# Single-phase face-mounted motor, totally enclosed and fan-cooled, 1/3 hp

**Who needs it and why**
- Builders of gearboxes, pumps and conveyors for farms and small shops with single-phase supply only.
- They bolt the motor by its face to their own housing. It has no feet.
- It must start a loaded machine, then run all day in dust and splashes.

**Performance**
- 249 W at a nominal 1,140 rpm, continuous, 40 °C ambient, service factor 1.15, class B temperature limits.
- 60 Hz; 115 V or 208–230 V.
- Starting torque at least 6.2 N m at 115 V and at 230 V (the NEMA minimum).
- The installer sets voltage and direction without opening the motor itself.

**Must fit**
- NEMA 56C face: pilot 114.3 mm, four 3/8-16 holes on a 149.2 mm circle at 45°.
- Shaft end 15.875 mm, ending 52.3 mm from the face, for a 3/16 in square key 35 mm long.
- 1/2 in conduit fitting, and an earth point.
- Fuses and overload relay are the installer's.

**Loads and life**
- 350 N sideways at the middle of the shaft end, with 200 N thrust in either direction.
- 20,000 hours without greasing.

**Limits**
- At most 360 mm long with the shaft, 250 mm wide and 240 mm high.
- At most 16 kg, so that one person can hold it to the machine.
- IP44. A 12 mm finger must not reach the fan.

**Volume**
- 20,000 a year.

The designer's answer:

**What the numbers ask for**

At 60 Hz, 1,140 rpm means six poles: the field turns at 120 × 60 / 6 = 1,200 rpm and the rotor slips 5%. The torque is 249 W / 119 rad/s = 2.1 N m. Starting needs three times that, and a single-phase winding has none at standstill, so the start decides the layout.

The motor hangs from its face. About 14.5 kg centred some 110 mm behind the face makes 16 N m, little for four 3/8 in screws. The side load matters more. With bearings centred 10 and 203 mm behind the face, 350 N at mid-shaft puts 350 × 229 / 193 = 415 N on the front one.

**Starting it**

A second winding must carry current out of step with the main one. If resistance alone shifts it by about 30°, each ampere gives only half the torque of a full quarter-cycle shift. A capacitor in series gets near that shift. My start branch draws about 5.3 A, which puts 5.3 × 38 Ω = 200 V on 70 µF, so I buy a 64–77 µF, 250 V start capacitor.

Could that branch stay connected and save a switch? At 5 A/mm² its wire would need 1.06 mm². 98 turns of that are 104 mm² of copper, and the whole slot is about 102 mm². A smaller capacitor would fit but give up the starting torque. So the branch is switched off near 900 rpm, and its 0.75 mm wire runs at 12 A/mm² during the start only.

The stator has 36 slots, six per pole: four for the main winding, two for the start winding. Main coils have 54 turns of 0.9 mm wire, and 3.2 A in 0.636 mm² is 5 A/mm². The main winding is in two halves, parallel on 115 V and in series on 230 V. The start branch always lies across one half and so always sees about 115 V. Moving leads on three terminals in the conduit box sets voltage and direction.

**Switching by speed**

Two folded steel levers swing out on a nylon body pressed on the shaft. Two springs hold them with 2 × 4.3 N × 9.5 mm = 82 N mm, and the contact leaf helps them out by 8. At 900 rpm each lever pulls about 74 N mm (8.4 kg mm² × 94²), so they leave near there. They draw a sleeve 6 mm toward the rotor. That lets a bronze leaf open its contacts by 0.7 mm and leaves 1.3 mm of clearance, so nothing rubs in running.

**Shell and shields within 16 kg**

The two cores weigh about 7.2 kg, so the frame must be light. A cast-iron barrel with a 6 mm wall would weigh 3.6 kg. A steel shell, rolled, welded and bored to 2 mm, weighs 1.3 kg. Iron would bring the motor to 16.8 kg, over the limit. The core is pressed in with 0.048 mm of radial interference, and dimples struck at both its ends lock it.

The end shields are die-cast A380. At this volume the dies pay, and they give bosses, ribs and air lugs in one shot, in return for draft and walls of about 3.5 mm. Bearing seat and spigot are turned in one chucking, which keeps the 0.35 mm air gap even. Four M5 bolts pass through the rear shield and core into the front shield and clamp the shell between them.

**Rotor and shaft**

Both cores are stacks of 140 interlocked 0.5 mm laminations. The cage is cast through the rotor core. I use A380 here too. It conducts less than half as well as pure aluminium, so the 44 bars are deep, 42 mm² each, to hold the slip at 5%. The rotor is shrunk on the C45 shaft and its outside finished between the shaft's own centres.

At the front bearing the side load gives 350 × 36 / 482 mm³ = 26 MPa. It bends the shaft by about 0.01 mm at the core, small against the air gap.

Both bearings are sealed 6203s. The front one is locked and takes thrust both ways: outward on the shield's shoulder, inward through a circlip and a steel retainer plate. One M8 screw, driven from the mounting face, pulls that plate up. Its head stays 0.5 mm behind the pilot's front. The rear bearing floats against a wave washer of about 80 N, which takes up the bearings' play until an inward thrust exceeds it.

**Where the capacitor goes**

The capacitor is 36.5 mm across and 86 mm long. Stacked over the terminals in the side box, it would take the width from 219 to 256 mm, over 250. On top of the shell under a drawn steel cover it brings the height to 210 mm, which is allowed. The conduit box is die cast, with a slide for the threaded hub. Its feet and rails bear on the shell, so that the conduit's pull doesn't go through the gasket.

**Getting the heat out**

I estimate 170 W of loss. A moulded fan with nine straight radial blades works the same in both directions. Air enters through 121 holes 6 mm square and leaves forward between the rear shield's lugs, through about 1,550 mm². At half the fan's tip speed, 4.4 m/s, that is 7 litres a second, which 170 W warms by about 20 K. Small blades on the cage's end rings stir the air inside.

The fan cover is drawn from 0.91 mm steel and pierced from outside, so the burrs stand inward.

**Bought parts and assembly**

Bearings, capacitor, screws, clips, contacts, key, grommets and wave washer are catalogue parts.

The stator is lined, wound, wedged and varnished, then pressed into the shell. The conduit box and its terminals go on the shell. The shaft gets its core, switch actuator, retainer and bearings, and the front shield is locked to it. This unit slides into the bore. The switch is riveted, screwed into the rear shield and wired on the bench. Its leads are drawn out through the shell's grommets as the shield closes. Through bolts, capacitor and its cover, box lid, fan and fan cover follow.

**Check against the brief**

- Output, 249 W at 1,140 rpm: to be tested. At service factor 1.15 the main wire carries about 5.8 A/mm².
- Class B temperature: to be tested. The loss and the airflow are both estimates, and the winding's rise at 40 °C and service factor 1.15 has yet to be worked out from them.
- Starting torque: to be tested. I estimate 7.0 N m on 115 V and 6.8 on 230 V, but only 6.25 with the capacitor at its low limit, against 6.2. If a test at that limit falls short, the start branch needs a capacitor with a higher low limit, and its voltage and current reworked, before release. On 208 V the torque falls with the square of the voltage, to about 5.6; whether that will do is still to be asked of the buyer.
- Voltage and direction set from outside: met, at the terminals in the box.
- Face and shaft: met, with pilot 114.3, holes on 149.2, shaft 15.87 ending at 52.3 and a keyseat 36 mm long.
- Conduit and earth: met. The straight 1/2-14 thread takes the fitting, and a separate earth screw reaches the shell.
- Side load and thrust: to be tested. The shaft is strong enough: the circlip groove sees 350 × 30 / 417 mm³ = 25 MPa, and even five times that for the notch is below C45's fatigue strength of over 200 MPa. But the retainer is bent by its own screw as well as by the thrust, and its stress under both must be calculated first.
- 20,000 hours: met for bearing fatigue. With outward thrust plus preload the front bearing's equivalent load is about 720 N, and (9,500 / 720)³ million turns last about 33,000 hours. Grease life is to be tested.
- Size: met, 319 × 219 × 210 mm over the screw heads, within 360 × 250 × 240.
- Mass: met, 14.5 kg of the 16 allowed.
- Finger guard: met. The grille holes are 6 mm and the gap at the cover's rim is under 5 mm, too small for a 12 mm finger.
- IP44: to be tested. The shaft holes leave 0.5 mm all round, so the bearing seals do the work.
- 20,000 a year: not shown. Tool cost and winding time have to be worked out.

Some weak spots stay open. The starting margin hangs on the capacitor's tolerance. The retainer nips the front bearing on one side only; if it yields or tilts the ring, a second screw must replace its peg. There is no thermal protector, so the motor depends on the installer's relay, and we still owe him its setting. To take off the rear shield, two leads must first be undone outside it.

design.py (build123d, millimetres) builds the pieces and their assembly, and ends with product, the parts list, where each made piece names the folder of its shop programs. Its other words: bodies: what moves as one, the first standing still; joins: how the copies of a body hold; joints: a tree, each at 0 in the pose drawn; stops: copies that meet at the end of a range; loops: pins that close a linkage; followers: pushed along until they touch; springs: their two ends; order: each copy with the way it comes from, and how far; show: about six seconds of the product at work; stands: false if it is held, hung or bolted down; mounted: what a wall, door or bench holds; along: threaded on before the wire is fixed; beside: lies by the product; flexes: a piece that bends as the hinge; in_place: wound, tied or threaded where it sits; yearly: how many are made in a year; spec: the ratings, loads, sizes and flows of such a product; harnesses: wires and cables with their ends, holds and runs, cut to length. Part 1 of 2:

FILE: design.py
"""Single-phase capacitor-start motor: 1/3 hp, 1140 rpm, NEMA 56C face, enclosed and fan cooled."""
from math import atan2, copysign, cos, degrees, radians, sin, sqrt, tan

from build123d import *

# Round pieces are built about Z, with Y up. A name in _Z is a distance behind the mounting face.

# NEMA 56C face, shaft end and ANSI B17.1 keyseat
PILOT_R, PILOT_H, PILOT_CHAMFER = 57.15, 4, 0.7
MOUNT_R, MOUNT_ANGLE = 74.6, 45
STUB_R, TIP_Z, STEP_Z = 15.87 / 2, -52.3, -4.7
KEY, KEY_L, KEYSEAT_L, KEYSEAT_FLOOR = 4.76, 35, 36, 5.2
SHAFT_TURN = -90

# Threads: major diameter, pitch, tap drill. UNC is 3/8-16, NPSM the 1/2-14 conduit thread.
M3, M4, M5, M8 = (3, 0.5, 2.5), (4, 0.7, 3.3), (5, 0.8, 4.2), (8, 1.25, 6.8)
UNC, NPSM = (9.525, 1.588, 8), (21.2, 1.814, 19)
# Tapped holes: thread, its depth, drilled depth
MOUNT_TAP, BOLT_TAP, BOSS_TAP, SMALL_TAP = (UNC, 19, 22), (M5, 11.5, 13.5), (M4, 9, 10.5), (M3, 6, 7.5)

# Shell
SHELL_R, SHELL_T, SHELL_Z, SHELL_L = 81.5, 2, 25, 161
SHELL_BORE_R, REAR_Z = SHELL_R - SHELL_T, SHELL_Z + SHELL_L
DIMPLE_ANGLES, DIMPLE_R, DIMPLE_H = (127, 206, 307, 26), 2.5, 1
LEAD_Z, LEAD_HOLE_R = 168, 6.5
REGISTER_R, REGISTER_L, REGISTER_RAMP, SHELL_CHAMFER = SHELL_BORE_R + 0.15, 6, 1.5, 0.3  # the spigot seats clear the core and lead it in
LABEL_Z, LABEL_L, LABEL_ANGLE, LABEL_W, LABEL_T, LABEL_CORNER = 133, 102, 138.5, 70, 0.3, 3

# End shields
FRONT_R, FACE_R, RECESS_R, RECESS_Z, EDGE_BREAK = 82.5, 82, 53.5, -1.5, 0.4
MOUNT_MOUTH = UNC[0] + 2 * EDGE_BREAK
REAR_R, REAR_L, WALL, ROOT = 82.5, 28.5, 3.5, 0.8
SPIGOT_R, SPIGOT_L, MOUTH_R, SHIELD_RIBS = REGISTER_R - 0.04, 5, 77.2, 8
HUB_R, SHOULDER_R, SHAFT_HOLE_R, LEAD_IN = 24, 17, 9, 0.7
BOLT_R, BOLT_ANGLE, BOLT_L, BOLT_HOLE, BOLT_BOSS_Z, BOLT_SEAT = 73, 25, 205, 5.5, 19, 12
LOCK_R, LOCK_ANGLE, LOCK_HOLE, LOCK_HEAD, LOCK_CROWN = 28, -45, 9, 15.8, 2  # an ISO 7047 M8 raised countersunk head
SPOT_R, SPOT_DEPTH = 7.5, 0.4  # two shallow cast spots, a quarter turn to each side of that screw
LUG_R, LUG_W, LUG_NOSE, LUG_L, PAD_W = 85.4, 4.5, 3.5, 20, 13
LUG_ANGLES, PAD_ANGLE = (15, 34, 50, 69, 88, 107, 142, 162), 123.5  # from the top pad, mirrored to the far side
RETAINER_T, RETAINER_R, RETAINER_COLLAR, PEG_R, NIP = 3.42, LOCK_R + 11, 3.2, 2, 0.2  # the bearing stands proud of its hub by the nip

# Bearings 6203 and the shaft between them
JOURNAL_R, BEARING_R, BEARING_W = 8.5, 20, 12
FRONT_BEARING_Z, REAR_BEARING_Z = 4, 197
HUB_Z, REAR_HUB = FRONT_BEARING_Z + BEARING_W, REAR_BEARING_Z - REAR_Z
SEAT_R, BORE_R = JOURNAL_R + 0.004, BEARING_R + 0.006  # k5 and H7
BAR_R, BODY_R, NECK_R, NECK_Z, END_Z = 22.225 / 2, 11, 10, 165, 243
SUPPORT_R, SUPPORT_T = 12, 1.5  # a DIN 988 ring backs the rear bearing and shuts the actuator in
NECK_END = REAR_BEARING_Z - SUPPORT_T
CIRCLIP_R, CIRCLIP_T, CIRCLIP_Z = 8.1, 1, FRONT_BEARING_Z - 1.1  # DIN 471 groove
CENTRE_R = 2
CENTRE = CENTRE_R / tan(radians(30))
FAN_SEAT_R, FAN_FLAT, CLIP_R, CLIP_T = 7.5, 6.3, 6, 1.3

# Cores and windings, six poles: 2.1 N m at 1140 rpm and 3.2 A, 7 N m and 12.5 A to start, 5 N m at breakdown
CORE_Z, CORE_L, STATOR_BORE_R, AIR_GAP = 72.5, 70, 48, 0.35
STATOR_TIGHT, ROTOR_TIGHT, ROTOR_STOCK = 0.048, 0.018, 0.35  # interference and finishing stock, on the radius
SLOTS, TOOTH, SLOT_MOUTH, SLOT_TOP, SLOT_END = 36, 4.2, 2.4, 49.5, 64
SLOT_LEAN = radians(180 / SLOTS)
LINER_T, WEDGE_T, WEDGE_CENTRE, WEDGE_END, CUFF = 0.25, 0.35, 51.25, 55, 3
COIL_TOP, PHASE_R, COIL_R, COIL_NECK, COIL_END = 50, 55.5, 68, 5, 20
MAIN_TURNS, START_TURNS = 54, 98  # in every coil
ROTOR_R, BARS, SKEW, RING_R, RING_L, BLADE_L, BLADES = STATOR_BORE_R - AIR_GAP, 44, 10, 26, 7, 4, 8
BAR_TOP, BAR_TOP_R, BAR_FOOT, BAR_FOOT_R = ROTOR_R - 2.2, 1.8, ROTOR_R - 16, 0.8

# Fan cover
COWL_R, COWL_T, COWL_Z, COWL_L, COWL_CORNER, COWL_FLARE = 87, 0.91, 190, 77, 19, 1
COWL_SCREW_Z, COWL_SCREW_ANGLES, SCREW_HOLE, COWL_SLOT = 196.5, (90, 90 + PAD_ANGLE, 90 - PAD_ANGLE), 4.5, 11
COWL_LIP_R = COWL_R + COWL_FLARE - EDGE_BREAK
COWL_CHAMFER = [(COWL_LIP_R - 1, -1), (COWL_LIP_R + 1, 1)]  # it breaks the flared rim's outer edge
PAD_R = COWL_R - COWL_T - 0.19  # room for the paint and for the scatter of the drawn cup
GRILLE_HOLE, GRILLE_PITCH, GRILLE_R = 6, 9, 55
GRILLE = [(i * GRILLE_PITCH, j * GRILLE_PITCH) for i in range(-6, 7) for j in range(-6, 7) if sqrt(i * i + j * j) * GRILLE_PITCH < GRILLE_R]
FAN_Z, FAN_R, FAN_H, FAN_T, FAN_HUB_L, FAN_BLADES = 221, 74, 35, 2.5, 18, 9
FAN_HUB_R, FAN_TIGHT, FAN_SLIT, CLAMP_W, CLAMP_T = FAN_SEAT_R + FAN_T, 0.02, 10, 7, 0.8
CLIP_Z = FAN_Z + FAN_HUB_L + 0.15

# Capacitor cover
SPACER_D, SPACER_L = 7, 2  # the screws clamp each ear through a spacer to the shell
SADDLE_R = SHELL_R + SPACER_L + 0.05
HOOD_GASKET_T, HOOD_WINDOW = 3, (36, 98, 3)
HOOD_Z, HOOD_L, HOOD_R, HOOD_TOP, HOOD_T, HOOD_CORNER, HOOD_FOOT = 128, 102, 22, 122, 0.91, 6, 2
BRIM_W, BRIM_L, EAR_W, EAR_L, EAR_ANGLE = 26, 55, 32, 11, 19.3
RIBS, RIB_R, RIB_DEPTH, RIB_FOOT = (-14, 11.5, 37), 3.5, 2.5, 99.5
CAP_R, CAP_L, CAP_Z, CAP_TAB_X, FOAM = 18.25, 86, 81, 6, (20, 60, 4.5)
CAP_Y = HOOD_TOP - HOOD_T - CAP_R - 0.01

# Start switch: X runs outward from the shaft, Z toward the rotor
SWITCH_Z, SWITCH_ANGLE, BOARD_T, BOARD_SCREWS = 194.5, 65, 3, ((48, -17), (48, 17))
LEAF_T, LEAF_W, LEAF_ROOT, LEAF_KNEE, LEAF_WRIST, LEAF_SLOPE, LEAF_BEND = 0.55, 10, 65, 58, 29.5, 30, 1.5
FORK_R, FORK_W, FORK_TIP, FORK_RISE = 24, 5, -4, 2.2  # the fork clears the rear bearing by 1.5 as the shield goes on
BUTTON_R, BUTTON_H, BUTTON_PEG, BUTTON_HEAD = 2.5, 1.5, 1.25, (2, 0.8)
CONTACT_X, CONTACT_H, RIVET_HOLE, RIVET_PITCH = 33, 1.2, 2.1, 8
TAB_T, TAB_W, TAB_FOOT, TAB_H, TAB_BEND, TAB_LEAD, DETENT, DETENT_D = 0.8, 6.3, 27, 10, 0.8, 1, 4.5, 1.7
LEAF_RISE = TAB_T + 2 * CONTACT_H
TIES, TIE_HOLE = ((55, -30, 0), (48, 35, 90)), 3.5  # where the two leads lie on the board, and which way
# The sleeve bends the free leaf by these angles at knee and wrist. Of its stroke, 1.3 is running clearance,
# 2.8 shuts the contacts' gap of 0.7, and 1.9 more presses them with 2.8 N; the buttons then bear 1.5 N together.
LEAF_OPEN, LEAF_FOLLOW = 1.6, 6

# Centrifugal actuator, from the plane of its pivots; it snaps out near 900 rpm and back near 650
PIVOT_Y, PIN_D, PIN_L, TUBE_R, TRAVEL = 18, 3, 38, 12.5, 6
GUIDE_DRAFT, GUIDE_PLAY = tan(radians(0.5)), 0.15
GRIP_R, PIN_SEAT, PIN_EYE = NECK_R - 0.05, PIN_D + 0.1, PIN_D + 0.2
PIN_GRIP, PIN_GROOVE_R, PIN_CLIP_T = 35.4, 1.15, 0.6
NOSE_Y, NOSE_AFT, NOSE_R, EYE_R = 7, 8.5, 2.5, 4.5
LEVER_T, LEVER_BEND, CHEEK_X, WEB_Y, WEIGHT_X, WEIGHT_Y, WEIGHT_FROM, WEIGHT_TO = 1.9, 1.5, 15.5, 28, 27, 14, -6.5, -20
HOOK_X, HOOK_AFT, HOOK_HOLE = 23.5, -9.5, 2
SPRING_D, SPRING_WIRE, SPRING_COILS, SPRING_FREE = 5, 0.5, 42, 34  # free length inside the hooks
WAIST_X, WEB_FOOT = CHEEK_X - 3, WEB_Y - 3
FLANGE_R, FLANGE_T, SLEEVE_FRONT = FORK_R + FORK_W / 2, 2.5, -1
NOTCH = (NOSE_AFT - NOSE_R - 0.3, NOSE_AFT + NOSE_R)
PLATE_AFT, PLATE_T = SLEEVE_FRONT - TRAVEL, 2.5
ACTUATOR_Z = SWITCH_Z - FORK_RISE - LEAF_T - BUTTON_H - FLANGE_T - NOTCH[1]

# Conduit box on the far side: X along the motor, Y down, Z out from the shell
BOX_Z, BOX_L, BOX_W, BOX_H, BOX_T, BOX_CORNER, BOX_DRAFT = 142, 86, 76, 42, 2.5, 5.5, 1.5
BOX_FOOT, SADDLE_W, SADDLE_L, SADDLE_CORNER, BOX_HOLE_R = 0.5, 28, 80, 3, 9.5
BOX_FLOOR, BOX_LEAD_X, TIE_POST = BOX_FOOT + BOX_T, LEAD_Z - BOX_Z, (LEAD_Z - BOX_Z, -14, 16)
# Two screws hold the box. Like them, the earth screw passes through a foot of it into the shell: X, seat of the head, thread
BOX_SCREWS, EARTH_SCREW = ((-14, BOX_FLOOR, M5), (7, BOX_FLOOR, M5)), (-30, 10.5, M4)
FEET, FOOT_R, RAIL_Y, RAIL_W = (*BOX_SCREWS, EARTH_SCREW), 5, 24, 3.5
LID_T, LID_STOP, LID_SCREWS = 1.21, 1.3, ((-37.5, -32.5), (37.5, 32.5))
LID = (BOX_L + 1, BOX_W + 1, BOX_CORNER + 0.5)
BOX_GASKET_T, LID_GASKET_T, LID_GASKET_HOLE = 2.5, 2, 5.8
ENTRY_X, ENTRY_H, ENTRY_L = 14, 22, 8
STRIP_X, STRIP_SCREWS, POST_H, POLE_PITCH, POLE_H, INSERT_L = -15, ((0, -28), (0, 28)), 10, 16, 8, 6

AXIS_H = COWL_R + COWL_FLARE
UP = (Align.CENTER, Align.CENTER, Align.MIN)


def outline(*corners):
    """A face through corners (x, y); a third number rounds that corner."""
    face = Face(Wire.make_polygon([c[:2] for c in corners]))
    for x, y, radius in (c for c in corners if len(c) == 3):
        face = face.fillet_2d(radius, [face.vertices().sort_by_distance((x, y, 0))[0]])
    return face if face.normal_at().Z > 0 else -face


def plate(length, width, corner):
    return [(x * length / 2, y * width / 2, corner) for x, y in ((-1, -1), (1, -1), (1, 1), (-1, 1))]


def turned(*corners, mode=Mode.ADD):
    """Revolves corners (radius, z) about Z."""
    return revolve(Plane.XZ * outline(*corners), Axis.Z, mode=mode)


def radial(angle, radius, z):
    """A place on a cylinder: its Z points outward, its X along the motor."""
    return Rot(0, 0, angle) * Plane((radius, 0, z), x_dir=(0, 0, 1), z_dir=(1, 0, 0)).location


def ring_of(radius, count, angle, z=0):
    return [Rot(0, 0, angle + 360 / count * k) * Pos(radius, 0, z) for k in range(count)]


def level(z):
    """Picks the edges that lie at that height."""
    return lambda edge: all(abs((edge @ t).Z - z) < 0.001 for t in (0, 0.5, 1))


def post(radius, height, draft=2, mode=Mode.ADD):
    """A drafted boss that hangs under each place, where it has that radius."""
    Cone(radius + height * tan(radians(draft)), radius, height, align=(Align.CENTER, Align.CENTER, Align.MAX), mode=mode)


def tapped(thread, depth, drilled, cast=False):
    """A blind tapped hole under each place, or the cored lead that it is drilled from."""
    major, _, drill = thread
    top = (Align.CENTER, Align.CENTER, Align.MAX)
    if cast:
        Cone(drill / 2 - 0.25 - drilled / 30, drill / 2 - 0.25, min(drilled, 2.75 * drill), align=top, mode=Mode.SUBTRACT)
        return
    Cylinder(major / 2, depth, align=top, mode=Mode.SUBTRACT)
    Cylinder(drill / 2, drilled, align=top, mode=Mode.SUBTRACT)
    with Locations((0, 0, -drilled)):
        Cone(0, drill / 2, 0.3 * drill, align=top, mode=Mode.SUBTRACT)


FLIP = Rot(180, 0, 0)
MOUNT_HOLES = [p * FLIP for p in ring_of(MOUNT_R, 4, MOUNT_ANGLE)]
BOLT_BOSSES = ring_of(BOLT_R, 4, BOLT_ANGLE, BOLT_BOSS_Z)
LOCK = Rot(0, 0, LOCK_ANGLE) * Pos(LOCK_R, 0, RECESS_Z) * FLIP
SWITCH = Pos(0, 0, SWITCH_Z) * Rot(0, 0, SWITCH_ANGLE) * FLIP
SWITCH_BOSSES = [Pos(0, 0, -REAR_Z) * SWITCH * Pos(x, y, -BOARD_T) for x, y in BOARD_SCREWS]
EAR_ANGLES = (90 - EAR_ANGLE, 90 + EAR_ANGLE)
SHELL_TAPS = [(a, HOOD_Z, M4) for a in EAR_ANGLES] + [(0, BOX_Z + x, size) for x, _, size in FEET]
SHELL_END = [(REGISTER_R + SHELL_CHAMFER, 0), (REGISTER_R, SHELL_CHAMFER), (REGISTER_R, REGISTER_L), (SHELL_BORE_R, REGISTER_L + REGISTER_RAMP)]
SHELL_BORE = SHELL_END + [(r, SHELL_L - z) for r, z in reversed(SHELL_END)]
LEAD_ANGLES = (0, 90)
GRILLE_OPENING = plate(GRILLE_HOLE, GRILLE_HOLE, 1)
ENTRY = Pos(ENTRY_X, BOX_W / 2 + ENTRY_L, ENTRY_H) * Rot(-90, 0, 0)


def make_shell(dimpled=True):
    # The dimples are struck once the core is in, and bear on both its ends.
    bulge = DIMPLE_R + SHELL_T
    reach = sqrt(bulge**2 - (bulge - DIMPLE_H) ** 2)
    dimples = [radial(a, SHELL_R - DIMPLE_H + DIMPLE_R, z - SHELL_Z) for a in DIMPLE_ANGLES for z in (CORE_Z - reach, CORE_Z + CORE_L + reach)]
    with BuildPart() as shell:
        Cylinder(SHELL_R, SHELL_L, align=UP)
        with BuildPart(mode=Mode.SUBTRACT):
            turned((0, 0), *SHELL_BORE, (0, SHELL_L))
            if dimpled:
                with Locations(*dimples):
                    Sphere(bulge, mode=Mode.SUBTRACT)
                    Sphere(DIMPLE_R)
        with Locations(*[radial(a, SHELL_R, LEAD_Z - SHELL_Z) for a in LEAD_ANGLES]):
            Hole(LEAD_HOLE_R, 2 * SHELL_T)
        for angle, z, size in SHELL_TAPS:
            with Locations(radial(angle, SHELL_R, z - SHELL_Z)):
                Hole(size[0] / 2, 2 * SHELL_T)
    return shell.part


def bore_mouth(z, inward, stock):
    """The corners at a bearing seat's mouth: square as cast, with a lead-in as turned."""
    return [(BORE_R - stock, z)] if stock else [(BORE_R + LEAD_IN, z), (BORE_R, z + inward * 2 * LEAD_IN)]


def make_front_shield(stock=0):
    """With stock, the casting before it is machined."""
    s, floor, hub, end = stock, RECESS_Z + WALL, HUB_Z - NIP, SHELL_Z + SPIGOT_L
    hole, c = 0 if s else SHAFT_HOLE_R, EDGE_BREAK
    if s:
        lip, rim = [(RECESS_R + (c + s) / 4, -PILOT_H - s)], [(FACE_R, -s), (FRONT_R, SHELL_Z + s)]
    else:
        lip, rim = [(RECESS_R, c - PILOT_H), (RECESS_R + c, -PILOT_H)], [(FACE_R - c, 0), (FACE_R, c), (FRONT_R, SHELL_Z - c), (FRONT_R - c, SHELL_Z)]
    with BuildPart() as shield:
        with Locations(*ring_of(MOUNT_R, 4, MOUNT_ANGLE, SHELL_Z + 1.5)):  # bosses and ribs
            post(7.5, SHELL_Z)
        with Locations(*BOLT_BOSSES):
            post(5.5, BOLT_BOSS_Z - floor)
        with BuildSketch(Plane.XY.offset(floor - 1)):
            with PolarLocations((HUB_R + MOUTH_R) / 2, SHIELD_RIBS):
                Rectangle(MOUTH_R - HUB_R + 2, 3.2)
        extrude(amount=10, taper=3)
        lock, peg = ring_of(LOCK_R, 2, LOCK_ANGLE, hub)
        with Locations(lock):
            post(7, HUB_Z)
        extrude(peg * outline(*plate(10, 4.5, 1)), -HUB_Z, taper=-2)
        with Locations(peg * Pos(0, 0, RETAINER_T)):
            post(PEG_R - 0.25, RETAINER_T)
        Cylinder(MOUTH_R + 1, 2 * end, mode=Mode.INTERSECT)
        turned((hole, RECESS_Z), (RECESS_R - 0.5, RECESS_Z), *lip,
               (PILOT_R - PILOT_CHAMFER + s, -PILOT_H - s), (PILOT_R + s, PILOT_CHAMFER - PILOT_H - s), (PILOT_R + 1.4 * s, -s),
               *rim, (SPIGOT_R + 1.4 * s, SHELL_Z + s), (SPIGOT_R + s, end - 0.5), (SPIGOT_R - 0.5 + s, end),
               (MOUTH_R, end), (MOUTH_R - 0.9, WALL, 1.5), (RECESS_R, WALL), (RECESS_R - 4, floor), (HUB_R + 0.7, floor, 1.5), (HUB_R, hub + s),
               *bore_mouth(hub + s, -1, s), (BORE_R - 1.8 * s, FRONT_BEARING_Z + s), (SHOULDER_R, FRONT_BEARING_Z + s), (SHOULDER_R - 0.3, floor), (hole, floor))
        with Locations(*MOUNT_HOLES):
            with Locations((0, 0, s)):
                tapped(*MOUNT_TAP, cast=s)
            if not s:
                post(MOUNT_MOUTH / 2, 2 * c, -45, Mode.SUBTRACT)
        with Locations(*[Rot(0, 0, a) * LOCK for a in (90, -90)]):
            post(SPOT_R, SPOT_DEPTH, -20, Mode.SUBTRACT)
        with Locations(*BOLT_BOSSES):
            tapped(*BOLT_TAP, cast=s)
        with Locations(LOCK):
            if s:
                tapped((0, 0, LOCK_HOLE), 0, HUB_Z, cast=s)
            else:
                CounterSinkHole(LOCK_HOLE / 2, LOCK_HEAD / 2, HUB_Z - RECESS_Z, 90)
    return shield.part


def lug(width, top):
    """A rib on the rear shield's rim, with a sloping nose."""
    root = MOUTH_R + 2
    rows = [(0.3, width - 1, REAR_R - 1), (LUG_NOSE, width, top), (LUG_L, width - 1, top - 0.4)]
    return Solid.make_loft([Wire.make_polygon([(root, -w / 2 - (r - root) / 3, z), (r, -w / 2, z), (r, w / 2, z), (root, w / 2 + (r - root) / 3, z)]) for z, w, r in rows], True)


def make_rear_shield(stock=0):
    """Z = 0 lies on the shell's end. With stock, the casting before it is machined."""
    s, floor = stock, REAR_L - WALL
    hole = 0 if s else SHAFT_HOLE_R
    with BuildPart() as shield:
        turned((hole, REAR_L), (REAR_R - 1.5, REAR_L, 3), (REAR_R, LUG_NOSE), (REAR_R - 0.2, -s), (SPIGOT_R + 1.4 * s, -s),
               (SPIGOT_R + s, 0.5 - SPIGOT_L), (SPIGOT_R - 0.5 + s, -SPIGOT_L), (MOUTH_R, -SPIGOT_L), (MOUTH_R - 0.9, floor, 1), (HUB_R + 0.7, floor, 1.5),
               (HUB_R, REAR_HUB), *bore_mouth(REAR_HUB, 1, s), (BORE_R - 1.8 * s, floor - s), (SHOULDER_R - 1, floor - s), (SHOULDER_R - 1.5, floor), (hole, floor))
        add([Rot(0, 0, 90 + side * a) * lug(LUG_W, LUG_R) for a in LUG_ANGLES for side in (1, -1)])
        add([Rot(0, 0, a) * lug(PAD_W, PAD_R + 0.7) for a in COWL_SCREW_ANGLES])
        with Locations(*[p * Pos(0, 0, s) for p in SWITCH_BOSSES]):  # faced with the spigot, which sets the switch's follow
            post(4.5, REAR_Z + floor - SWITCH_Z - BOARD_T + s)
            tapped(*BOSS_TAP, cast=s)
        with Locations(*[p * FLIP for p in ring_of(BOLT_R, 4, BOLT_ANGLE, REAR_L - BOLT_SEAT)]):  # solid under the bolt heads
            post(5.5, BOLT_SEAT - WALL)
            if s:
                tapped((0, 0, BOLT_HOLE), 0, BOLT_SEAT - 2, cast=s)
        if not s:
            Cylinder(PAD_R, 3 * REAR_L, mode=Mode.INTERSECT)
            with Locations(*ring_of(BOLT_R, 4, BOLT_ANGLE, REAR_L)):
                Hole(BOLT_HOLE / 2, BOLT_SEAT)
            with Locations(*[radial(a, PAD_R, COWL_SCREW_Z - REAR_Z) for a in COWL_SCREW_ANGLES]):
                Hole(M4[0] / 2, 12)
    return shield.part


def slot_radius(centre, inset=0):
    return centre * sin(SLOT_LEAN) - TOOTH / 2 - inset


def slot(top, inset=0, centre=SLOT_END):
    """The room between two parallel teeth, cut square at top and round about centre."""
    r = slot_radius(centre, inset)
    mouth = slot_radius(top, inset) / cos(SLOT_LEAN)
    x, y = centre - r * sin(SLOT_LEAN), r * cos(SLOT_LEAN)
    sides = Wire.make_polygon([(x, y), (top, mouth), (top, -mouth), (x, -y)], close=False)
    face = Face(Wire([*sides.edges(), Edge.make_three_point_arc((x, -y), (centre + copysign(r, centre - top), 0), (x, y))]))
    return face if face.normal_at().Z > 0 else -face


def make_stator_core():
    with BuildPart() as core:
        with BuildSketch():
            Circle(SHELL_BORE_R + STATOR_TIGHT)
            Circle(STATOR_BORE_R, mode=Mode.SUBTRACT)
            with PolarLocations(0, SLOTS):
                add(slot(SLOT_TOP), mode=Mode.SUBTRACT)
            with PolarLocations(STATOR_BORE_R, SLOTS):
                Rectangle(4, SLOT_MOUTH, mode=Mode.SUBTRACT)
            with PolarLocations(BOLT_R, 4, BOLT_ANGLE):
                Circle(3, mode=Mode.SUBTRACT)
            with Locations(*[p for a in (0, *EAR_ANGLES) for p in ring_of(SHELL_BORE_R, 2, a)]):  # grooves clear the screw tips
                RectangleRounded(6, 11, 1.5, mode=Mode.SUBTRACT)
        extrude(amount=CORE_L)
    return core.part


def make_slot_liner():
    with BuildPart() as liner:
        with BuildSketch():
            add(slot(SLOT_TOP))
            add(slot(SLOT_TOP - 1, LINER_T), mode=Mode.SUBTRACT)
        extrude(amount=CORE_L + 2 * CUFF)
    return liner.part


def make_slot_wedge():
    """A cupped wedge: its crown bears on the tooth tips, and its legs lap the liner by 4."""
    with BuildPart() as wedge:
        with BuildSketch():
            add(slot(WEDGE_END, LINER_T, WEDGE_CENTRE))
            add(slot(WEDGE_END + 1, LINER_T + WEDGE_T, WEDGE_CENTRE), mode=Mode.SUBTRACT)
        extrude(amount=CORE_L + 2 * CUFF)
    return wedge.part


def make_phase_paper():
    """It stands on the liners' cuffs and parts the end turns of main and start winding."""
    return tube(PHASE_R - WEDGE_T, PHASE_R, COIL_END - CUFF + 1)


def winding(slots, used, inner, outer):
    """Of each pole's six slots it fills those used; no slot is shared."""
    side = (slot(WEDGE_END, LINER_T) + slot(WEDGE_END + 1, LINER_T + WEDGE_T, WEDGE_CENTRE)).face()
    cuff, neck, end = (CORE_L / 2 + z for z in (CUFF, COIL_NECK, COIL_END))
    places = ring_of(0, SLOTS, 0, -neck)[:slots]
    with BuildPart() as coils:
        for way in (1, -1):
            turns = outline((inner, way * cuff), (outer, way * cuff), (outer, way * end, 1.5), (inner, way * end, 1.5))
            revolve(Rot(90, 0, 0) * Rot(0, -4, 0) * turns, Axis.Z, 360 if slots == SLOTS else 178)
        extrude([p * slot(SLOT_TOP) for k, p in enumerate(places) if k % 6 not in used], 2 * neck, mode=Mode.SUBTRACT)  # it arches over the other winding
        extrude([p * Pos(0, 0, neck - cuff) * side for k, p in enumerate(places) if k % 6 in used], 2 * cuff)
    return coils.part


def make_main_winding():
    """One 115 V half: three poles of two concentric coils."""
    return winding(SLOTS // 2, (0, 1, 4, 5), PHASE_R, COIL_R)


def make_start_winding():
    """Six poles of one coil."""
    return winding(SLOTS, (2, 3), COIL_TOP, PHASE_R - WEDGE_T)


def rotor_bars():
    """Closed, pear-shaped slots, skewed by one stator slot."""
    top, a, foot, b = BAR_TOP, BAR_TOP_R, BAR_FOOT, BAR_FOOT_R
    bar = Wire([Edge.make_three_point_arc((top, -a), (top + a, 0), (top, a)), Edge.make_line((top, a), (foot, b)),
                Edge.make_three_point_arc((foot, b), (foot - b, 0), (foot, -b)), Edge.make_line((foot, -b), (top, -a))])
    bar = Solid.extrude_linear_with_rotation(Face(bar), (0, 0, 0), (0, 0, CORE_L), SKEW)
    return [p * bar for p in ring_of(0, BARS, 0)]


def make_rotor_core(stock=0):
    with BuildPart() as core:
        Cylinder(ROTOR_R + stock, CORE_L, align=UP)
        Hole(BODY_R - ROTOR_TIGHT - stock)
        add(rotor_bars(), mode=Mode.SUBTRACT)
    return core.part


def cage_ends():
    """Both end rings, with the blades that stir the air inside."""
    with BuildPart() as ends:
        turned((RING_R, CORE_L), (ROTOR_R - 0.3, CORE_L), (ROTOR_R - 0.8, CORE_L + RING_L, 1), (RING_R + 0.5, CORE_L + RING_L, 1))
        with BuildSketch(Plane.XY.offset(CORE_L + RING_L)):
            with PolarLocations((RING_R + ROTOR_R) / 2, BLADES):
                Rectangle(10, 3)
        extrude(amount=BLADE_L, taper=3)
        fillet(ends.edges().filter_by(GeomType.LINE).filter_by(level(CORE_L + RING_L)), ROOT)
        mirror(about=Plane.XY.offset(CORE_L / 2))
    return ends.part


def make_cage():
    with BuildPart() as cage:
        add([cage_ends(), *rotor_bars()])
    return cage.part


def make_shaft():
    """Z = 0 lies in the mounting face."""
    groove = CLIP_Z + CLIP_T + 0.05
    with BuildPart() as shaft:
        turned((0, TIP_Z + CENTRE), (CENTRE_R, TIP_Z), (STUB_R - 0.7, TIP_Z), (STUB_R, TIP_Z + 0.7), (STUB_R, STEP_Z), (SEAT_R, STEP_Z + 0.6),
               (SEAT_R, CIRCLIP_Z), (CIRCLIP_R, CIRCLIP_Z), (CIRCLIP_R, FRONT_BEARING_Z), (SEAT_R, FRONT_BEARING_Z), (SEAT_R, HUB_Z),
               (BAR_R - 0.4, HUB_Z), (BAR_R, HUB_Z + 0.8), (BAR_R, CORE_Z), (BODY_R, CORE_Z),  # this step stops the hot core
               (BODY_R, NECK_Z - 1), (BODY_R - 0.3, NECK_Z), (NECK_R, NECK_Z), (NECK_R, NECK_END - 1),
               (NECK_R - 0.3, NECK_END), (SEAT_R, NECK_END), (SEAT_R, FAN_Z - 0.6), (SEAT_R - 0.2, FAN_Z), (FAN_SEAT_R, FAN_Z),
               (FAN_SEAT_R, CLIP_Z), (CLIP_R, CLIP_Z), (CLIP_R, groove), (FAN_SEAT_R, groove),
               (FAN_SEAT_R, END_Z - 0.5), (FAN_SEAT_R - 0.5, END_Z), (CENTRE_R, END_Z), (0, END_Z - CENTRE))
        with BuildSketch(Plane(radial(90, KEYSEAT_FLOOR, TIP_Z))):
            SlotCenterToCenter(2 * KEYSEAT_L, KEY)
        extrude(amount=KEY, mode=Mode.SUBTRACT)
        with Locations(radial(90, FAN_FLAT, END_Z)):  # the flat drives the fan
            Box(2 * (END_Z - FAN_Z), 2 * FAN_SEAT_R, 3, align=UP, mode=Mode.SUBTRACT)
    return shaft.part


RETAINER = [(RETAINER_R, -6, 4), (RETAINER_R, 6, 4), (12, HUB_R, 12), (-12, HUB_R, 12), (-RETAINER_R, 6, 4), (-RETAINER_R, -6, 4), (-12, -HUB_R, 12), (12, -HUB_R, 12)]


def make_bearing_retainer():
    with BuildPart() as plate:
        extrude(outline(*RETAINER), RETAINER_T)
        with Locations((LOCK_R, 0, RETAINER_T)):
            Cylinder((M8[0] + RETAINER_T) / 2, RETAINER_COLLAR, align=UP)
        for x, radius in ((0, SHOULDER_R), (LOCK_R, M8[0] / 2), (-LOCK_R, PEG_R)):
            with Locations((x, 0)):
                Hole(radius)
    return plate.part


TUBE_END = NECK_END - ACTUATOR_Z - 0.15


def guide(z):
    """The radius of the drafted tube that the sleeve slides on."""
    return TUBE_R - (z - PLATE_AFT) * GUIDE_DRAFT


def make_actuator_body(stock=0):
    """With stock, the moulding before its bore is reamed."""
    front, plate, end = NECK_Z - ACTUATOR_Z, PLATE_AFT - PLATE_T, TUBE_END
    with BuildPart() as body:
        with Locations((0, 0, plate)):  # the flyweights rest on its ends, and the sleeve stops on its face
            Box(2 * CHEEK_X - 0.6, 2 * WEB_Y, PLATE_T, align=UP)
        chamfer(body.edges().filter_by(Axis.Z), 2)
        turned((0, front), (TUBE_R - 0.1, front), (TUBE_R, plate), (TUBE_R, PLATE_AFT), (guide(end), end), (0, end))
        with BuildSketch(Plane.XY.offset(PLATE_AFT)):
            with GridLocations(2 * CHEEK_X - 3.6, 2 * PIVOT_Y, 2, 2):
                Rectangle(3, 8)
        extrude(amount=4 - PLATE_AFT, taper=1)
        fillet(body.edges().filter_by(GeomType.CIRCLE).filter_by_position(Axis.Z, plate - 0.1, PLATE_AFT + 0.1), 0.25)
        turned((0, front), (GRIP_R - stock, front), (GRIP_R - 3 * stock, end), (0, end), mode=Mode.SUBTRACT)
        with GridLocations(0, 2 * PIVOT_Y, 1, 2):
            Cylinder(PIN_SEAT / 2, PIN_L, rotation=(0, 90, 0), mode=Mode.SUBTRACT)
    return body.part


def make_sleeve():
    end = NOTCH[1] + FLANGE_T
    with BuildPart() as sleeve:
        turned((0, SLEEVE_FRONT), (TUBE_R + 2.2, SLEEVE_FRONT), (TUBE_R + 2.4, NOTCH[1]), (FLANGE_R - 0.04, NOTCH[1] + 0.15), (FLANGE_R, end), (0, end))
        # Each side has a notch for two lever noses; its flat floor keys the sleeve between their cheeks.
        floor, ear = CHEEK_X - 0.3, CHEEK_X + LEVER_T + 1.5
        with BuildPart() as side:
            extrude(Plane.XZ * outline((9, NOTCH[0] - 2.2), (ear, NOTCH[0] - 2), (ear, NOTCH[0] - 0.1), (floor, NOTCH[0]), (floor, end - 1), (9, end - 1)), 9, both=True)
            extrude(outline((9, -NOSE_Y - 1.2), (ear, -NOSE_Y - 1), (ear, NOSE_Y + 1), (9, NOSE_Y + 1.2)), end, mode=Mode.INTERSECT)
        mirror(side.part, Plane.YZ)
        turned((0, SLEEVE_FRONT), *[(guide(z - TRAVEL) + GUIDE_PLAY, z) for z in (SLEEVE_FRONT, end)], (0, end), mode=Mode.SUBTRACT)
    return sleeve.part


# A flyweight's cheek with its eye and nose, as (Y, Z)
CHEEK = [(PIVOT_Y - EYE_R, -EYE_R, 3), (NOSE_Y + 3, NOSE_AFT - NOSE_R, 2), (NOSE_Y - NOSE_R, NOSE_AFT - NOSE_R, NOSE_R - 0.05),
         (NOSE_Y - NOSE_R, NOSE_AFT + 2 * NOSE_R, NOSE_R - 0.05), (PIVOT_Y - 2, EYE_R, 3), (PIVOT_Y + 2, EYE_R, 2)]


def make_flyweight():
    t, r, top, foot = LEVER_T, LEVER_BEND, WEB_Y + LEVER_T, WEB_FOOT
    with BuildPart() as lever:
        channel = outline((0, WEB_Y), (CHEEK_X, WEB_Y, r), (CHEEK_X, foot), (CHEEK_X + t, foot), (CHEEK_X + t, top, r + t), (0, top))
        extrude(Pos(0, 0, -EYE_R) * channel, EYE_R)
        extrude(Plane.YZ.offset(CHEEK_X) * outline((foot, -EYE_R), *CHEEK, (foot, 0)), t, dir=(1, 0, 0))
        extrude(Plane.YZ * outline((WEB_Y, 0), (top, 0), (top, WEIGHT_FROM), (WEB_Y, WEIGHT_FROM)), WAIST_X)
        weight = outline((WEB_Y, WEIGHT_FROM), (top, WEIGHT_FROM), (top, WEIGHT_TO, r + t), (WEIGHT_Y, WEIGHT_TO), (WEIGHT_Y, WEIGHT_TO + t), (WEB_Y, WEIGHT_TO + t, r))
        extrude(Plane.YZ * weight, WEIGHT_X)
        with Locations(Pos(CHEEK_X, PIVOT_Y) * Rot(0, 90, 0)):
            Hole(PIN_EYE / 2, 2 * t)
        with Locations(Pos(HOOK_X, WEB_Y, HOOK_AFT) * Rot(90, 0, 0)):
            Hole(HOOK_HOLE / 2, 2 * t)
        mirror(about=Plane.YZ)
    return lever.part


def tube(inner, outer, length):
    with BuildPart() as part:
        turned((inner, 0), (outer, 0), (outer, length), (inner, length))
    return part.part


def make_spring():
    # A tension spring, drawn between the flyweights; its hooks go on through their holes and bear on their outer faces
    return tube(SPRING_D / 2 - SPRING_WIRE, SPRING_D / 2, 2 * WEB_Y)


# One terminal clamps the leaf's root, the other carries the fixed contact.
TERMINALS = [Pos(LEAF_ROOT, -RIVET_PITCH / 2, LEAF_T) * Rot(0, 0, 90), Pos(CONTACT_X, 0) * Rot(0, 0, -90)]
RIVET_HOLES = [p * Pos(x, 0) for p in TERMINALS for x in (0, RIVET_PITCH)]


def make_switch_board():
    with BuildPart() as board:
        extrude(outline((26, -33, 3), (61, -33, 3), (71, -14, 6), (71, 18, 6), (65, 28, 3), (51, 28, 2), (51, 41, 3), (38, 41, 3), (26, 15, 6)), -BOARD_T, taper=1)
        with Locations(*BOARD_SCREWS):
            Hole(SCREW_HOLE / 2)
        with Locations(*RIVET_HOLES):
            Hole(RIVET_HOLE / 2)
        with Locations(*[Pos(x, y) * Rot(0, 0, a) * Pos(0, TIE_HOLE) for x, y, a in TIES]):  # a tie goes through each and round the edge
            Hole(TIE_HOLE / 2)
    return board.part


def fork(r):
    """The corners of a quarter of an octagon round the shaft."""
    return [(r, r * tan(radians(22.5)), 2), (r * tan(radians(22.5)), r, 2), (FORK_TIP, r, 2)]


# The leaf forks round the shaft, so that its two buttons load the sleeve evenly.
LEAF_PLAN = [*fork(FORK_R - FORK_W / 2), *reversed(fork(FORK_R + FORK_W / 2)), (FORK_R + FORK_W / 2, LEAF_W / 2, 0.5),
             (LEAF_ROOT - 4, LEAF_W / 2, 1), (LEAF_ROOT - 4, 8, 1), (LEAF_ROOT + 4, 8, 1)]
LEAF_PLAN += [(x, -y, r) for x, y, r in reversed(LEAF_PLAN)]
# Its underside bends at these places (X, Z), up or down.
RUN = 1 / tan(radians(LEAF_SLOPE))
LEAF_BENDS = [(LEAF_KNEE, 0, 1), (LEAF_KNEE - LEAF_RISE * RUN, LEAF_RISE, -1), (LEAF_WRIST, LEAF_RISE, -1), (LEAF_WRIST - (LEAF_RISE - FORK_RISE) * RUN, FORK_RISE, 1)]
BUTTONS = [Pos(0, y, FORK_RISE + LEAF_T) for y in (FORK_R, -FORK_R)]
BUTTON_HOLE = 2 * BUTTON_PEG + 0.1


def make_switch_leaf():
    t, r = LEAF_T, LEAF_BEND
    shift = t * tan(radians(LEAF_SLOPE / 2))
    under = [(x, z, r + t * (up > 0)) for x, z, up in LEAF_BENDS]
    over = [(x + copysign(shift, x - CONTACT_X), z + t, r + t * (up < 0)) for x, z, up in reversed(LEAF_BENDS)]
    with BuildPart() as leaf:
        side = outline((LEAF_ROOT + 4, 0), *under, (FORK_TIP, FORK_RISE), (FORK_TIP, FORK_RISE + t), *over, (LEAF_ROOT + 4, t))
        extrude(Plane.XZ * side, FORK_R + FORK_W, both=True)
        extrude(outline(*LEAF_PLAN), 2 * LEAF_RISE, mode=Mode.INTERSECT)
        with Locations(*RIVET_HOLES[:3]):
            Hole(RIVET_HOLE / 2)
        with Locations(*BUTTONS):
            Hole(BUTTON_HOLE / 2)
    return leaf.part


def make_wear_button(staked=True):
    """Z = 0 lies on the leaf; the peg is staked hot behind it."""
    r, (head, height) = BUTTON_PEG, BUTTON_HEAD
    tail = [(r, -LEAF_T), (head, -LEAF_T), (head, -LEAF_T - height)] if staked else [(r, -LEAF_T - height * (head / r) ** 2)]
    with BuildPart() as button:
        turned((0, BUTTON_H), (BUTTON_R - 0.1, BUTTON_H, 0.7), (BUTTON_R, 0), (r, 0), *tail, (0, tail[-1][1]))
    return button.part


def make_switch_terminal():
    # An IEC 61210 quick-connect tab, 6.3 x 0.8, with lead-in and detent hole
    with BuildPart() as terminal:
        side = outline((-TAB_W / 2, 0), (TAB_FOOT + TAB_T, 0, TAB_BEND + TAB_T), (TAB_FOOT + TAB_T, TAB_H), (TAB_FOOT, TAB_H), (TAB_FOOT, TAB_T, TAB_BEND), (-TAB_W / 2, TAB_T))
        extrude(Plane.XZ * side, TAB_W / 2, both=True)
        chamfer(terminal.edges().filter_by(Axis.X).filter_by(level(TAB_H)), TAB_LEAD)
        with Locations((0, 0), (RIVET_PITCH, 0)):
            Hole(RIVET_HOLE / 2)
        with Locations(Pos(TAB_FOOT, 0, TAB_H - DETENT) * Rot(0, 90, 0)):
            Hole(DETENT_D / 2)
    return terminal.part


def make_fan():
    hub = FAN_HUB_R
    with BuildPart() as fan:
        turned((0, 0), (FAN_R, 0), (FAN_R - 0.04, FAN_T), (hub + 0.15, FAN_T), (hub, FAN_HUB_L), (0, FAN_HUB_L))
        rows = [(1, hub - 1, FAN_R - 1.2, 1.2), (6, hub - 0.8, FAN_R - 1.35, 1.1), (FAN_H, FAN_R / 2, FAN_R - 2, 0.6)]
        with PolarLocations(0, FAN_BLADES):
            add(Solid.make_loft([Wire.make_polygon([(a, -w, z), (b, -w, z), (b, w, z), (a, w, z)]) for z, a, b, w in rows], True))
        fillet(fan.edges().filter_by(level(FAN_T)).filter_by(lambda edge: edge.length < FAN_R), ROOT)
        with BuildSketch(Plane.XY.offset(FAN_HUB_L)):  # the drafted D bore is tight all along, and tightest at the disc
            Circle(FAN_SEAT_R - FAN_TIGHT)
            split(bisect_by=Plane.XZ.offset(-FAN_FLAT))
        extrude(amount=-FAN_HUB_L, taper=0.5, mode=Mode.SUBTRACT)
        with BuildSketch(Plane.XY.offset(FAN_HUB_L)):  # a spring band keeps the slit end shut when the hub is warm
            with PolarLocations(hub - FAN_T / 2, 3, 30):
                Rectangle(FAN_T + 1.5, 2)
        extrude(amount=-FAN_SLIT, taper=2, mode=Mode.SUBTRACT)
    return fan.part


def cowl_form(inset):
    """The room within the fan cover's outer face, or within the face that lies so far inside it."""
    r = COWL_R - inset
    with BuildPart() as form:
        turned((0, 0), (r + COWL_FLARE, 0), (r, 2.5, 4 + inset), (r, COWL_L - inset, COWL_CORNER - inset), (0, COWL_L - inset))
    return form.part


def make_fan_cover():
    with BuildPart() as cover:
        add(cowl_form(0))
        add(cowl_form(COWL_T), mode=Mode.SUBTRACT)
        turned(*COWL_CHAMFER, (COWL_LIP_R + 1, -1), mode=Mode.SUBTRACT)
        opening = extrude(outline(*GRILLE_OPENING), 4, mode=Mode.PRIVATE)
        with Locations(*[(x, y, COWL_L - 2) for x, y in GRILLE]):
            add(opening, mode=Mode.SUBTRACT)
        with BuildSketch(*[Plane(radial(a, COWL_R, COWL_SCREW_Z - COWL_Z)) for a in COWL_SCREW_ANGLES]):
            SlotOverall(COWL_SLOT, SCREW_HOLE, 90)
        extrude(amount=3, both=True, mode=Mode.SUBTRACT)
    return cover.part


def all_round(*quarter):
    half = [(x, -y, r) for x, y, r in reversed(quarter)] + list(quarter)
    return half + [(-x, -y, r) for x, y, r in half]


# The brim from above, with an ear on each side; its gasket is notched for the spacers
EAR = [(EAR_W, EAR_L, 2), (BRIM_W, EAR_L + 4, 2), (BRIM_W, BRIM_L, 9)]
BRIM, HOOD_GASKET = all_round(*EAR), all_round((23.8, 3.8, 3), (EAR_W, 3.8, 2), *EAR)


def hood_form(inset):
    """The capacitor cover's outer face on its saddle, or the face that lies so far inside it."""
    r, saddle = HOOD_R - inset, SADDLE_R + HOOD_T - inset
    with BuildPart() as form:
        with BuildSketch():
            with Locations((0, HOOD_TOP - HOOD_R - 25)):
                SlotCenterToCenter(50, 2 * r, 90)
        extrude(amount=HOOD_L / 2 - inset, both=True)
        fillet(form.faces().filter_by(Axis.Z).edges(), HOOD_CORNER - inset)
        Cylinder(saddle, 2 * HOOD_L)
        fillet([e for e in form.edges() if abs(Vector((e @ 0.5).X, (e @ 0.5).Y).length - saddle) < 0.01 and abs((e @ 0.5).X) < BRIM_W], HOOD_FOOT + inset)
        groove = RIB_R + inset  # the ribs stand inward and centre the capacitor
        with Locations(*[Pos(side * (HOOD_R - RIB_DEPTH + RIB_R), RIB_FOOT, z) * Rot(-90, 0, 90 - 90 * side) for side in (1, -1) for z in RIBS]):
            add(Solid.make_cylinder(groove, HOOD_R) + Solid.make_sphere(groove, angle2=0), mode=Mode.SUBTRACT)
    return form.part


def make_capacitor_cover():
    with BuildPart() as cover:
        add(hood_form(0))
        add(hood_form(HOOD_T), mode=Mode.SUBTRACT)
        extrude(Plane.XZ * outline(*BRIM), -2 * HOOD_TOP, mode=Mode.INTERSECT)
        with BuildSketch(Plane.XZ):
            with Locations((-EAR_W, 0), (EAR_W, 0)):
                SlotOverall(14, SCREW_HOLE)
        extrude(amount=-HOOD_TOP, mode=Mode.SUBTRACT)
    return cover.part


def make_capacitor_gasket():
    with BuildPart() as gasket:
        wrapped(Rot(0, 0, 90) * outline(*HOOD_GASKET), HOOD_GASKET_T)
        wrapped(Rot(0, 0, 90) * outline(*plate(*HOOD_WINDOW)), HOOD_GASKET_T, Mode.SUBTRACT)
    return gasket.part


def make_capacitor_pad():
    with BuildPart() as pad:
        Box(*FOAM, align=UP)
    return pad.part


def wrapped(face, thickness, mode=Mode.ADD):
    """Sheet of that outline which lies on the shell: X along the motor, Z = 0 on the shell."""
    drum = Pos(-HOOD_L, 0, -SHELL_R) * Rot(0, 90, 0) * Solid.make_cylinder(SHELL_R + thickness / 2, 2 * HOOD_L)
    middle = (drum & Solid.extrude(Pos(0, 0, -20) * face, (0, 0, 40))).faces().sort_by(Axis.Z)[-1]
    thicken(middle, thickness / 2, both=True, mode=mode)


def make_label():
    with BuildPart() as label:
        wrapped(outline(*plate(LABEL_L, LABEL_W, LABEL_CORNER)), LABEL_T)
    return label.part


def make_box_gasket():
    with BuildPart() as gasket:
        wrapped(outline(*plate(SADDLE_L, SADDLE_W, SADDLE_CORNER)), BOX_GASKET_T)
        with Locations(*[(x, 0) for x, _, _ in FEET]):
            Hole(FOOT_R + 0.5)
        with Locations((BOX_LEAD_X, 0)):
            Hole(BOX_HOLE_R)
    return gasket.part


def box_form(inset):
    """The conduit box's outside, or the face that lies so far inside it."""
    with BuildPart() as form:
        with BuildSketch(Plane.XY.offset(BOX_H)):
            RectangleRounded(BOX_L - 2 * inset, BOX_W - 2 * inset, BOX_CORNER - inset)
        extrude(amount=BOX_FOOT + inset - BOX_H, taper=BOX_DRAFT)
        fillet(form.edges().group_by(Axis.Z)[0], BOX_T + 1 - inset)
    return form.part


LID_BOSSES = [Pos(x, y, BOX_H) for x, y in LID_SCREWS]
EARTH_BOSS = Pos(EARTH_SCREW[0], 0, EARTH_SCREW[1])
STRIP_POSTS = [Pos(STRIP_X + x, y, POST_H) for x, y in STRIP_SCREWS]


def make_conduit_box(cast=False):
    with BuildPart() as box:
        extrude(Pos(0, 0, BOX_FOOT) * outline(*plate(SADDLE_L - 4, SADDLE_W, SADDLE_CORNER)), -3, taper=5)
        with Locations((0, 0, -SADDLE_R)):
            Cylinder(SADDLE_R, BOX_L, rotation=(0, 90, 0), mode=Mode.SUBTRACT)
        # Feet and two rails bear on the shell: they carry the conduit, and limit the gasket's squeeze.
        with BuildSketch(Plane.XY.offset(BOX_FOOT)):
            with Locations(*[(x, 0) for x, _, _ in FEET]):
                Circle(FOOT_R)
            with GridLocations(0, 2 * RAIL_Y, 1, 2):
                RectangleRounded(SADDLE_L - 6, RAIL_W, 1)
        extrude(amount=-8, taper=3)
        with Locations((0, 0, -SADDLE_R)):
            Cylinder(SHELL_R, BOX_L, rotation=(0, 90, 0), mode=Mode.SUBTRACT)
        add(box_form(0))
        with Locations(ENTRY):
            post(14, ENTRY_L + 2)
        fillet(box.edges(Select.NEW), ROOT)
        with BuildPart(mode=Mode.SUBTRACT):
            add(box_form(BOX_T))
            for places, radius, draft in ((LID_BOSSES, 4.2, BOX_DRAFT), (STRIP_POSTS, 3.2, 4), ([EARTH_BOSS], 5, 3), ([TIE_POST], 2, 3)):
                with Locations(*places):
                    post(radius, BOX_H, draft, Mode.SUBTRACT)
        with Locations(*LID_BOSSES):
            tapped(*BOSS_TAP, cast=cast)
        if not cast:
            with Locations(*STRIP_POSTS):
                tapped(*SMALL_TAP)
        for x, seat, size in FEET:
            with Locations(Pos(x, 0, -3) * FLIP):
                post(size[0] / 2 + 0.2, seat + 4, 1.5, Mode.SUBTRACT)
        with Locations((BOX_LEAD_X, 0, BOX_FLOOR)):
            post(BOX_HOLE_R + 0.3, 5, -4, Mode.SUBTRACT)
        fillet(box.edges(Select.LAST).filter_by(level(BOX_FLOOR)), 1.2)  # rounded for the leads
        with Locations(ENTRY):
            if cast:
                post(NPSM[2] / 2 - 0.3, ENTRY_L + 5, -2.5, Mode.SUBTRACT)
            else:
                Hole(NPSM[0] / 2, ENTRY_L + 5)
    return box.part


def make_box_lid():
    with BuildPart() as lid:
        extrude(outline(*plate(*LID)), LID_T)
        with Locations(*LID_SCREWS):  # collars limit the gasket's squeeze
            Cylinder((SCREW_HOLE + LID_T) / 2, LID_STOP, rotation=(180, 0, 0), align=UP)
            Hole(SCREW_HOLE / 2)
    return lid.part

LID_WINDOW = [(BOX_L / 2 - 4, 4 - BOX_W / 2, 3), (BOX_L / 2 - 4, BOX_W / 2 - 17, 3), (BOX_L / 2 - 17, BOX_W / 2 - 4, 3)]
LID_WINDOW += [(-x, -y, r) for x, y, r in LID_WINDOW]


def make_lid_gasket():
    with BuildPart() as gasket:
        extrude(outline(*plate(*LID)), LID_GASKET_T)
        extrude(outline(*LID_WINDOW), LID_GASKET_T, mode=Mode.SUBTRACT)
        with Locations(*LID_SCREWS):
            Hole(LID_GASKET_HOLE / 2)
    return gasket.part


POLES = [Pos(0, k * POLE_PITCH, POLE_H) for k in (-1, 0, 1)]


def make_terminal_board():
    with BuildPart() as board:
        extrude(outline(*plate(14, 4 * POLE_PITCH + 1, 2)), BOARD_T, taper=1)
        with BuildSketch(Plane.XY.offset(BOARD_T)):  # barriers
            with Locations(*[(0, k * POLE_PITCH) for k in (-1.45, -0.5, 0.5, 1.45)]):
                Rectangle(11, 1.8)
        extrude(amount=POLE_H + 1, taper=1)
        with Locations(*POLES):
            post(4.8, POLE_H - BOARD_T, 1)
            Hole(M4[0] / 2 + 0.5)
        fillet([edge for face in board.faces() for wire in face.inner_wires() for edge in wire.edges().filter_by(level(BOARD_T))], 0.5)
        with Locations(*STRIP_SCREWS):
            Hole(1.7)
    return board.part


# Bought parts

def screw(d, length, head):
    """The head, "washer" (slotted hexagon), "hex", "pan" or "raised" (countersunk, with a crown), bears on Z = 0."""
    with BuildPart() as part:
        turned((0, 0), (d / 2, 0), (d / 2, 0.12 * d - length), (0.38 * d, -length), (0, -length))
        if head == "pan":
            radius, height = {3: (2.8, 2.4), 4: (4, 3.1)}[d]
            turned((0, 0), (radius, 0), (radius, height, height / 2), (0, height))
            with Locations(Pos(0, 0, height), Pos(0, 0, height) * Rot(0, 0, 90)):
                Box(d, d / 5, height, mode=Mode.SUBTRACT)
        elif head == "raised":
            radius = LOCK_HEAD / 2
            post(radius, radius - d / 2, -45)
            with BuildSketch(Plane.XZ):
                with BuildLine():
                    TangentArc((0, LOCK_CROWN), (radius, 0), tangent=(1, 0))
                    Polyline((radius, 0), (0, 0), (0, LOCK_CROWN))
                make_face()
            revolve()
            wing = Plane.XZ * outline((-0.6 * d, LOCK_CROWN), (-1, -3), (1, -3), (0.6 * d, LOCK_CROWN))
            extrude([wing, Rot(0, 0, 90) * wing], d / 10, both=True, mode=Mode.SUBTRACT)
        else:
            with BuildSketch():
                RegularPolygon(0.8 * d, 6, major_radius=False)
            extrude(amount=3.5)
        if head == "washer":
            Cylinder(d, 0.7, align=UP)
            with Locations((0, 0, 3.5)):
                Box(2 * d, 1.2, 3, mode=Mode.SUBTRACT)
    return part.part


def rivet(grip, head=1.75):
    """Its hollow tail is rolled over, so the shank doesn't swell in the board."""
    with BuildPart() as part:
        turned((0, CONTACT_H), (head, CONTACT_H, 0.8), (head, 0), (1, 0), (1, -grip), (1.75, -grip), (1.5, -grip - 0.6), (0.7, -grip - 0.6), (0.7, -0.8 * grip), (0, -0.8 * grip))
    return part.part


def bearing_ring(seat, land):
    with BuildPart() as ring:
        turned((seat, 0), (land, 0), (land, 4), (land - 1, 5), (land - 1, BEARING_W - 5), (land, BEARING_W - 4), (land, BEARING_W), (seat, BEARING_W))
    return ring.part


def make_key():
    with BuildPart() as key:
        Box(KEY_L, KEY, KEY, align=UP)
        chamfer(key.edges(), 0.2)
    return key.part


def make_wave_washer():
    """As fitted; it is 3.5 high when free."""
    rise, t = REAR_L - WALL - REAR_HUB - BEARING_W, 0.4
    wave = [(-20, 0), (-15, 0), (-3, rise - t + 0.25), (3, rise - t + 0.25), (15, 0), (20, 0)]
    with BuildPart() as washer:
        extrude(Plane.XZ * outline(*wave, *[(x, z + t) for x, z in reversed(wave)]), BEARING_R, both=True)
        add(tube(16.5, BEARING_R - 0.3, 2 * rise), mode=Mode.INTERSECT)
    return washer.part


def clip(inner, outer, thickness, gap):
    with BuildPart() as part:
        add(tube(inner, outer, thickness))
        with Locations((outer, 0)):
            Box(2 * outer, gap, 3 * thickness, mode=Mode.SUBTRACT)
    return part.part


def make_pivot_pin():
    r, groove = PIN_D / 2, PIN_GRIP + PIN_CLIP_T + 0.05
    with BuildPart() as pin:
        turned((0, -1), (r + 1, -1), (r + 1, 0), (r, 0), (r, PIN_GRIP), (PIN_GROOVE_R, PIN_GRIP), (PIN_GROOVE_R, groove), (r, groove), (r, PIN_L), (0, PIN_L))
    return pin.part


def make_capacitor():
    with BuildPart() as capacitor:
        Cylinder(CAP_R, CAP_L, align=UP)
        fillet(capacitor.edges().filter_by(GeomType.CIRCLE), 2)
        with Locations((-CAP_TAB_X, 0, CAP_L), (CAP_TAB_X, 0, CAP_L)):
            Box(TAB_W, 0.8, 8, align=UP)
    return capacitor.part


def make_grommet():
    lip, under = LEAD_HOLE_R + 2, -SHELL_T - 0.3
    with BuildPart() as grommet:
        turned((5, 1.5, 0.7), (lip, 1.5, 1), (lip, 0), (LEAD_HOLE_R, 0), (LEAD_HOLE_R, under), (lip, under), (lip, under - 1.5, 1), (5, under - 1.5, 0.7))
    return grommet.part


def make_conduit_plug():
    with BuildPart() as plug:
        turned((0, 3), (13, 3, 1), (13, 0), (NPSM[0] / 2, 0), (NPSM[0] / 2, -9), (8, -9), (8, 0), (0, 0))
        with Locations((0, 0, 3)):
            Box(14, 1.6, 3, mode=Mode.SUBTRACT)
    return plug.part


MOTOR = Pos(0, 0, AXIS_H) * Plane.YZ.location
ON_SWITCH, ON_ACTUATOR = MOTOR * SWITCH, MOTOR * Pos(0, 0, ACTUATOR_Z)
ON_PIVOTS = [ON_ACTUATOR * Pos(-PIN_GRIP / 2, y) * Rot(0, 90, 0) for y in (PIVOT_Y, -PIVOT_Y)]
ON_BOX = MOTOR * radial(0, SADDLE_R, BOX_Z)
ON_STRIP = ON_BOX * Pos(STRIP_X, 0, POST_H)
# Connected for 230 V: line 1, link, line 2. For 115 V, T3 and T8 move to line 1 and T2 to line 2; swapping T5 and T8 reverses it.
LEADS_ON_POLES, RING_LUG_T = (("T1",), ("T2", "T8", "T3"), ("T5", "T4")), 0.8
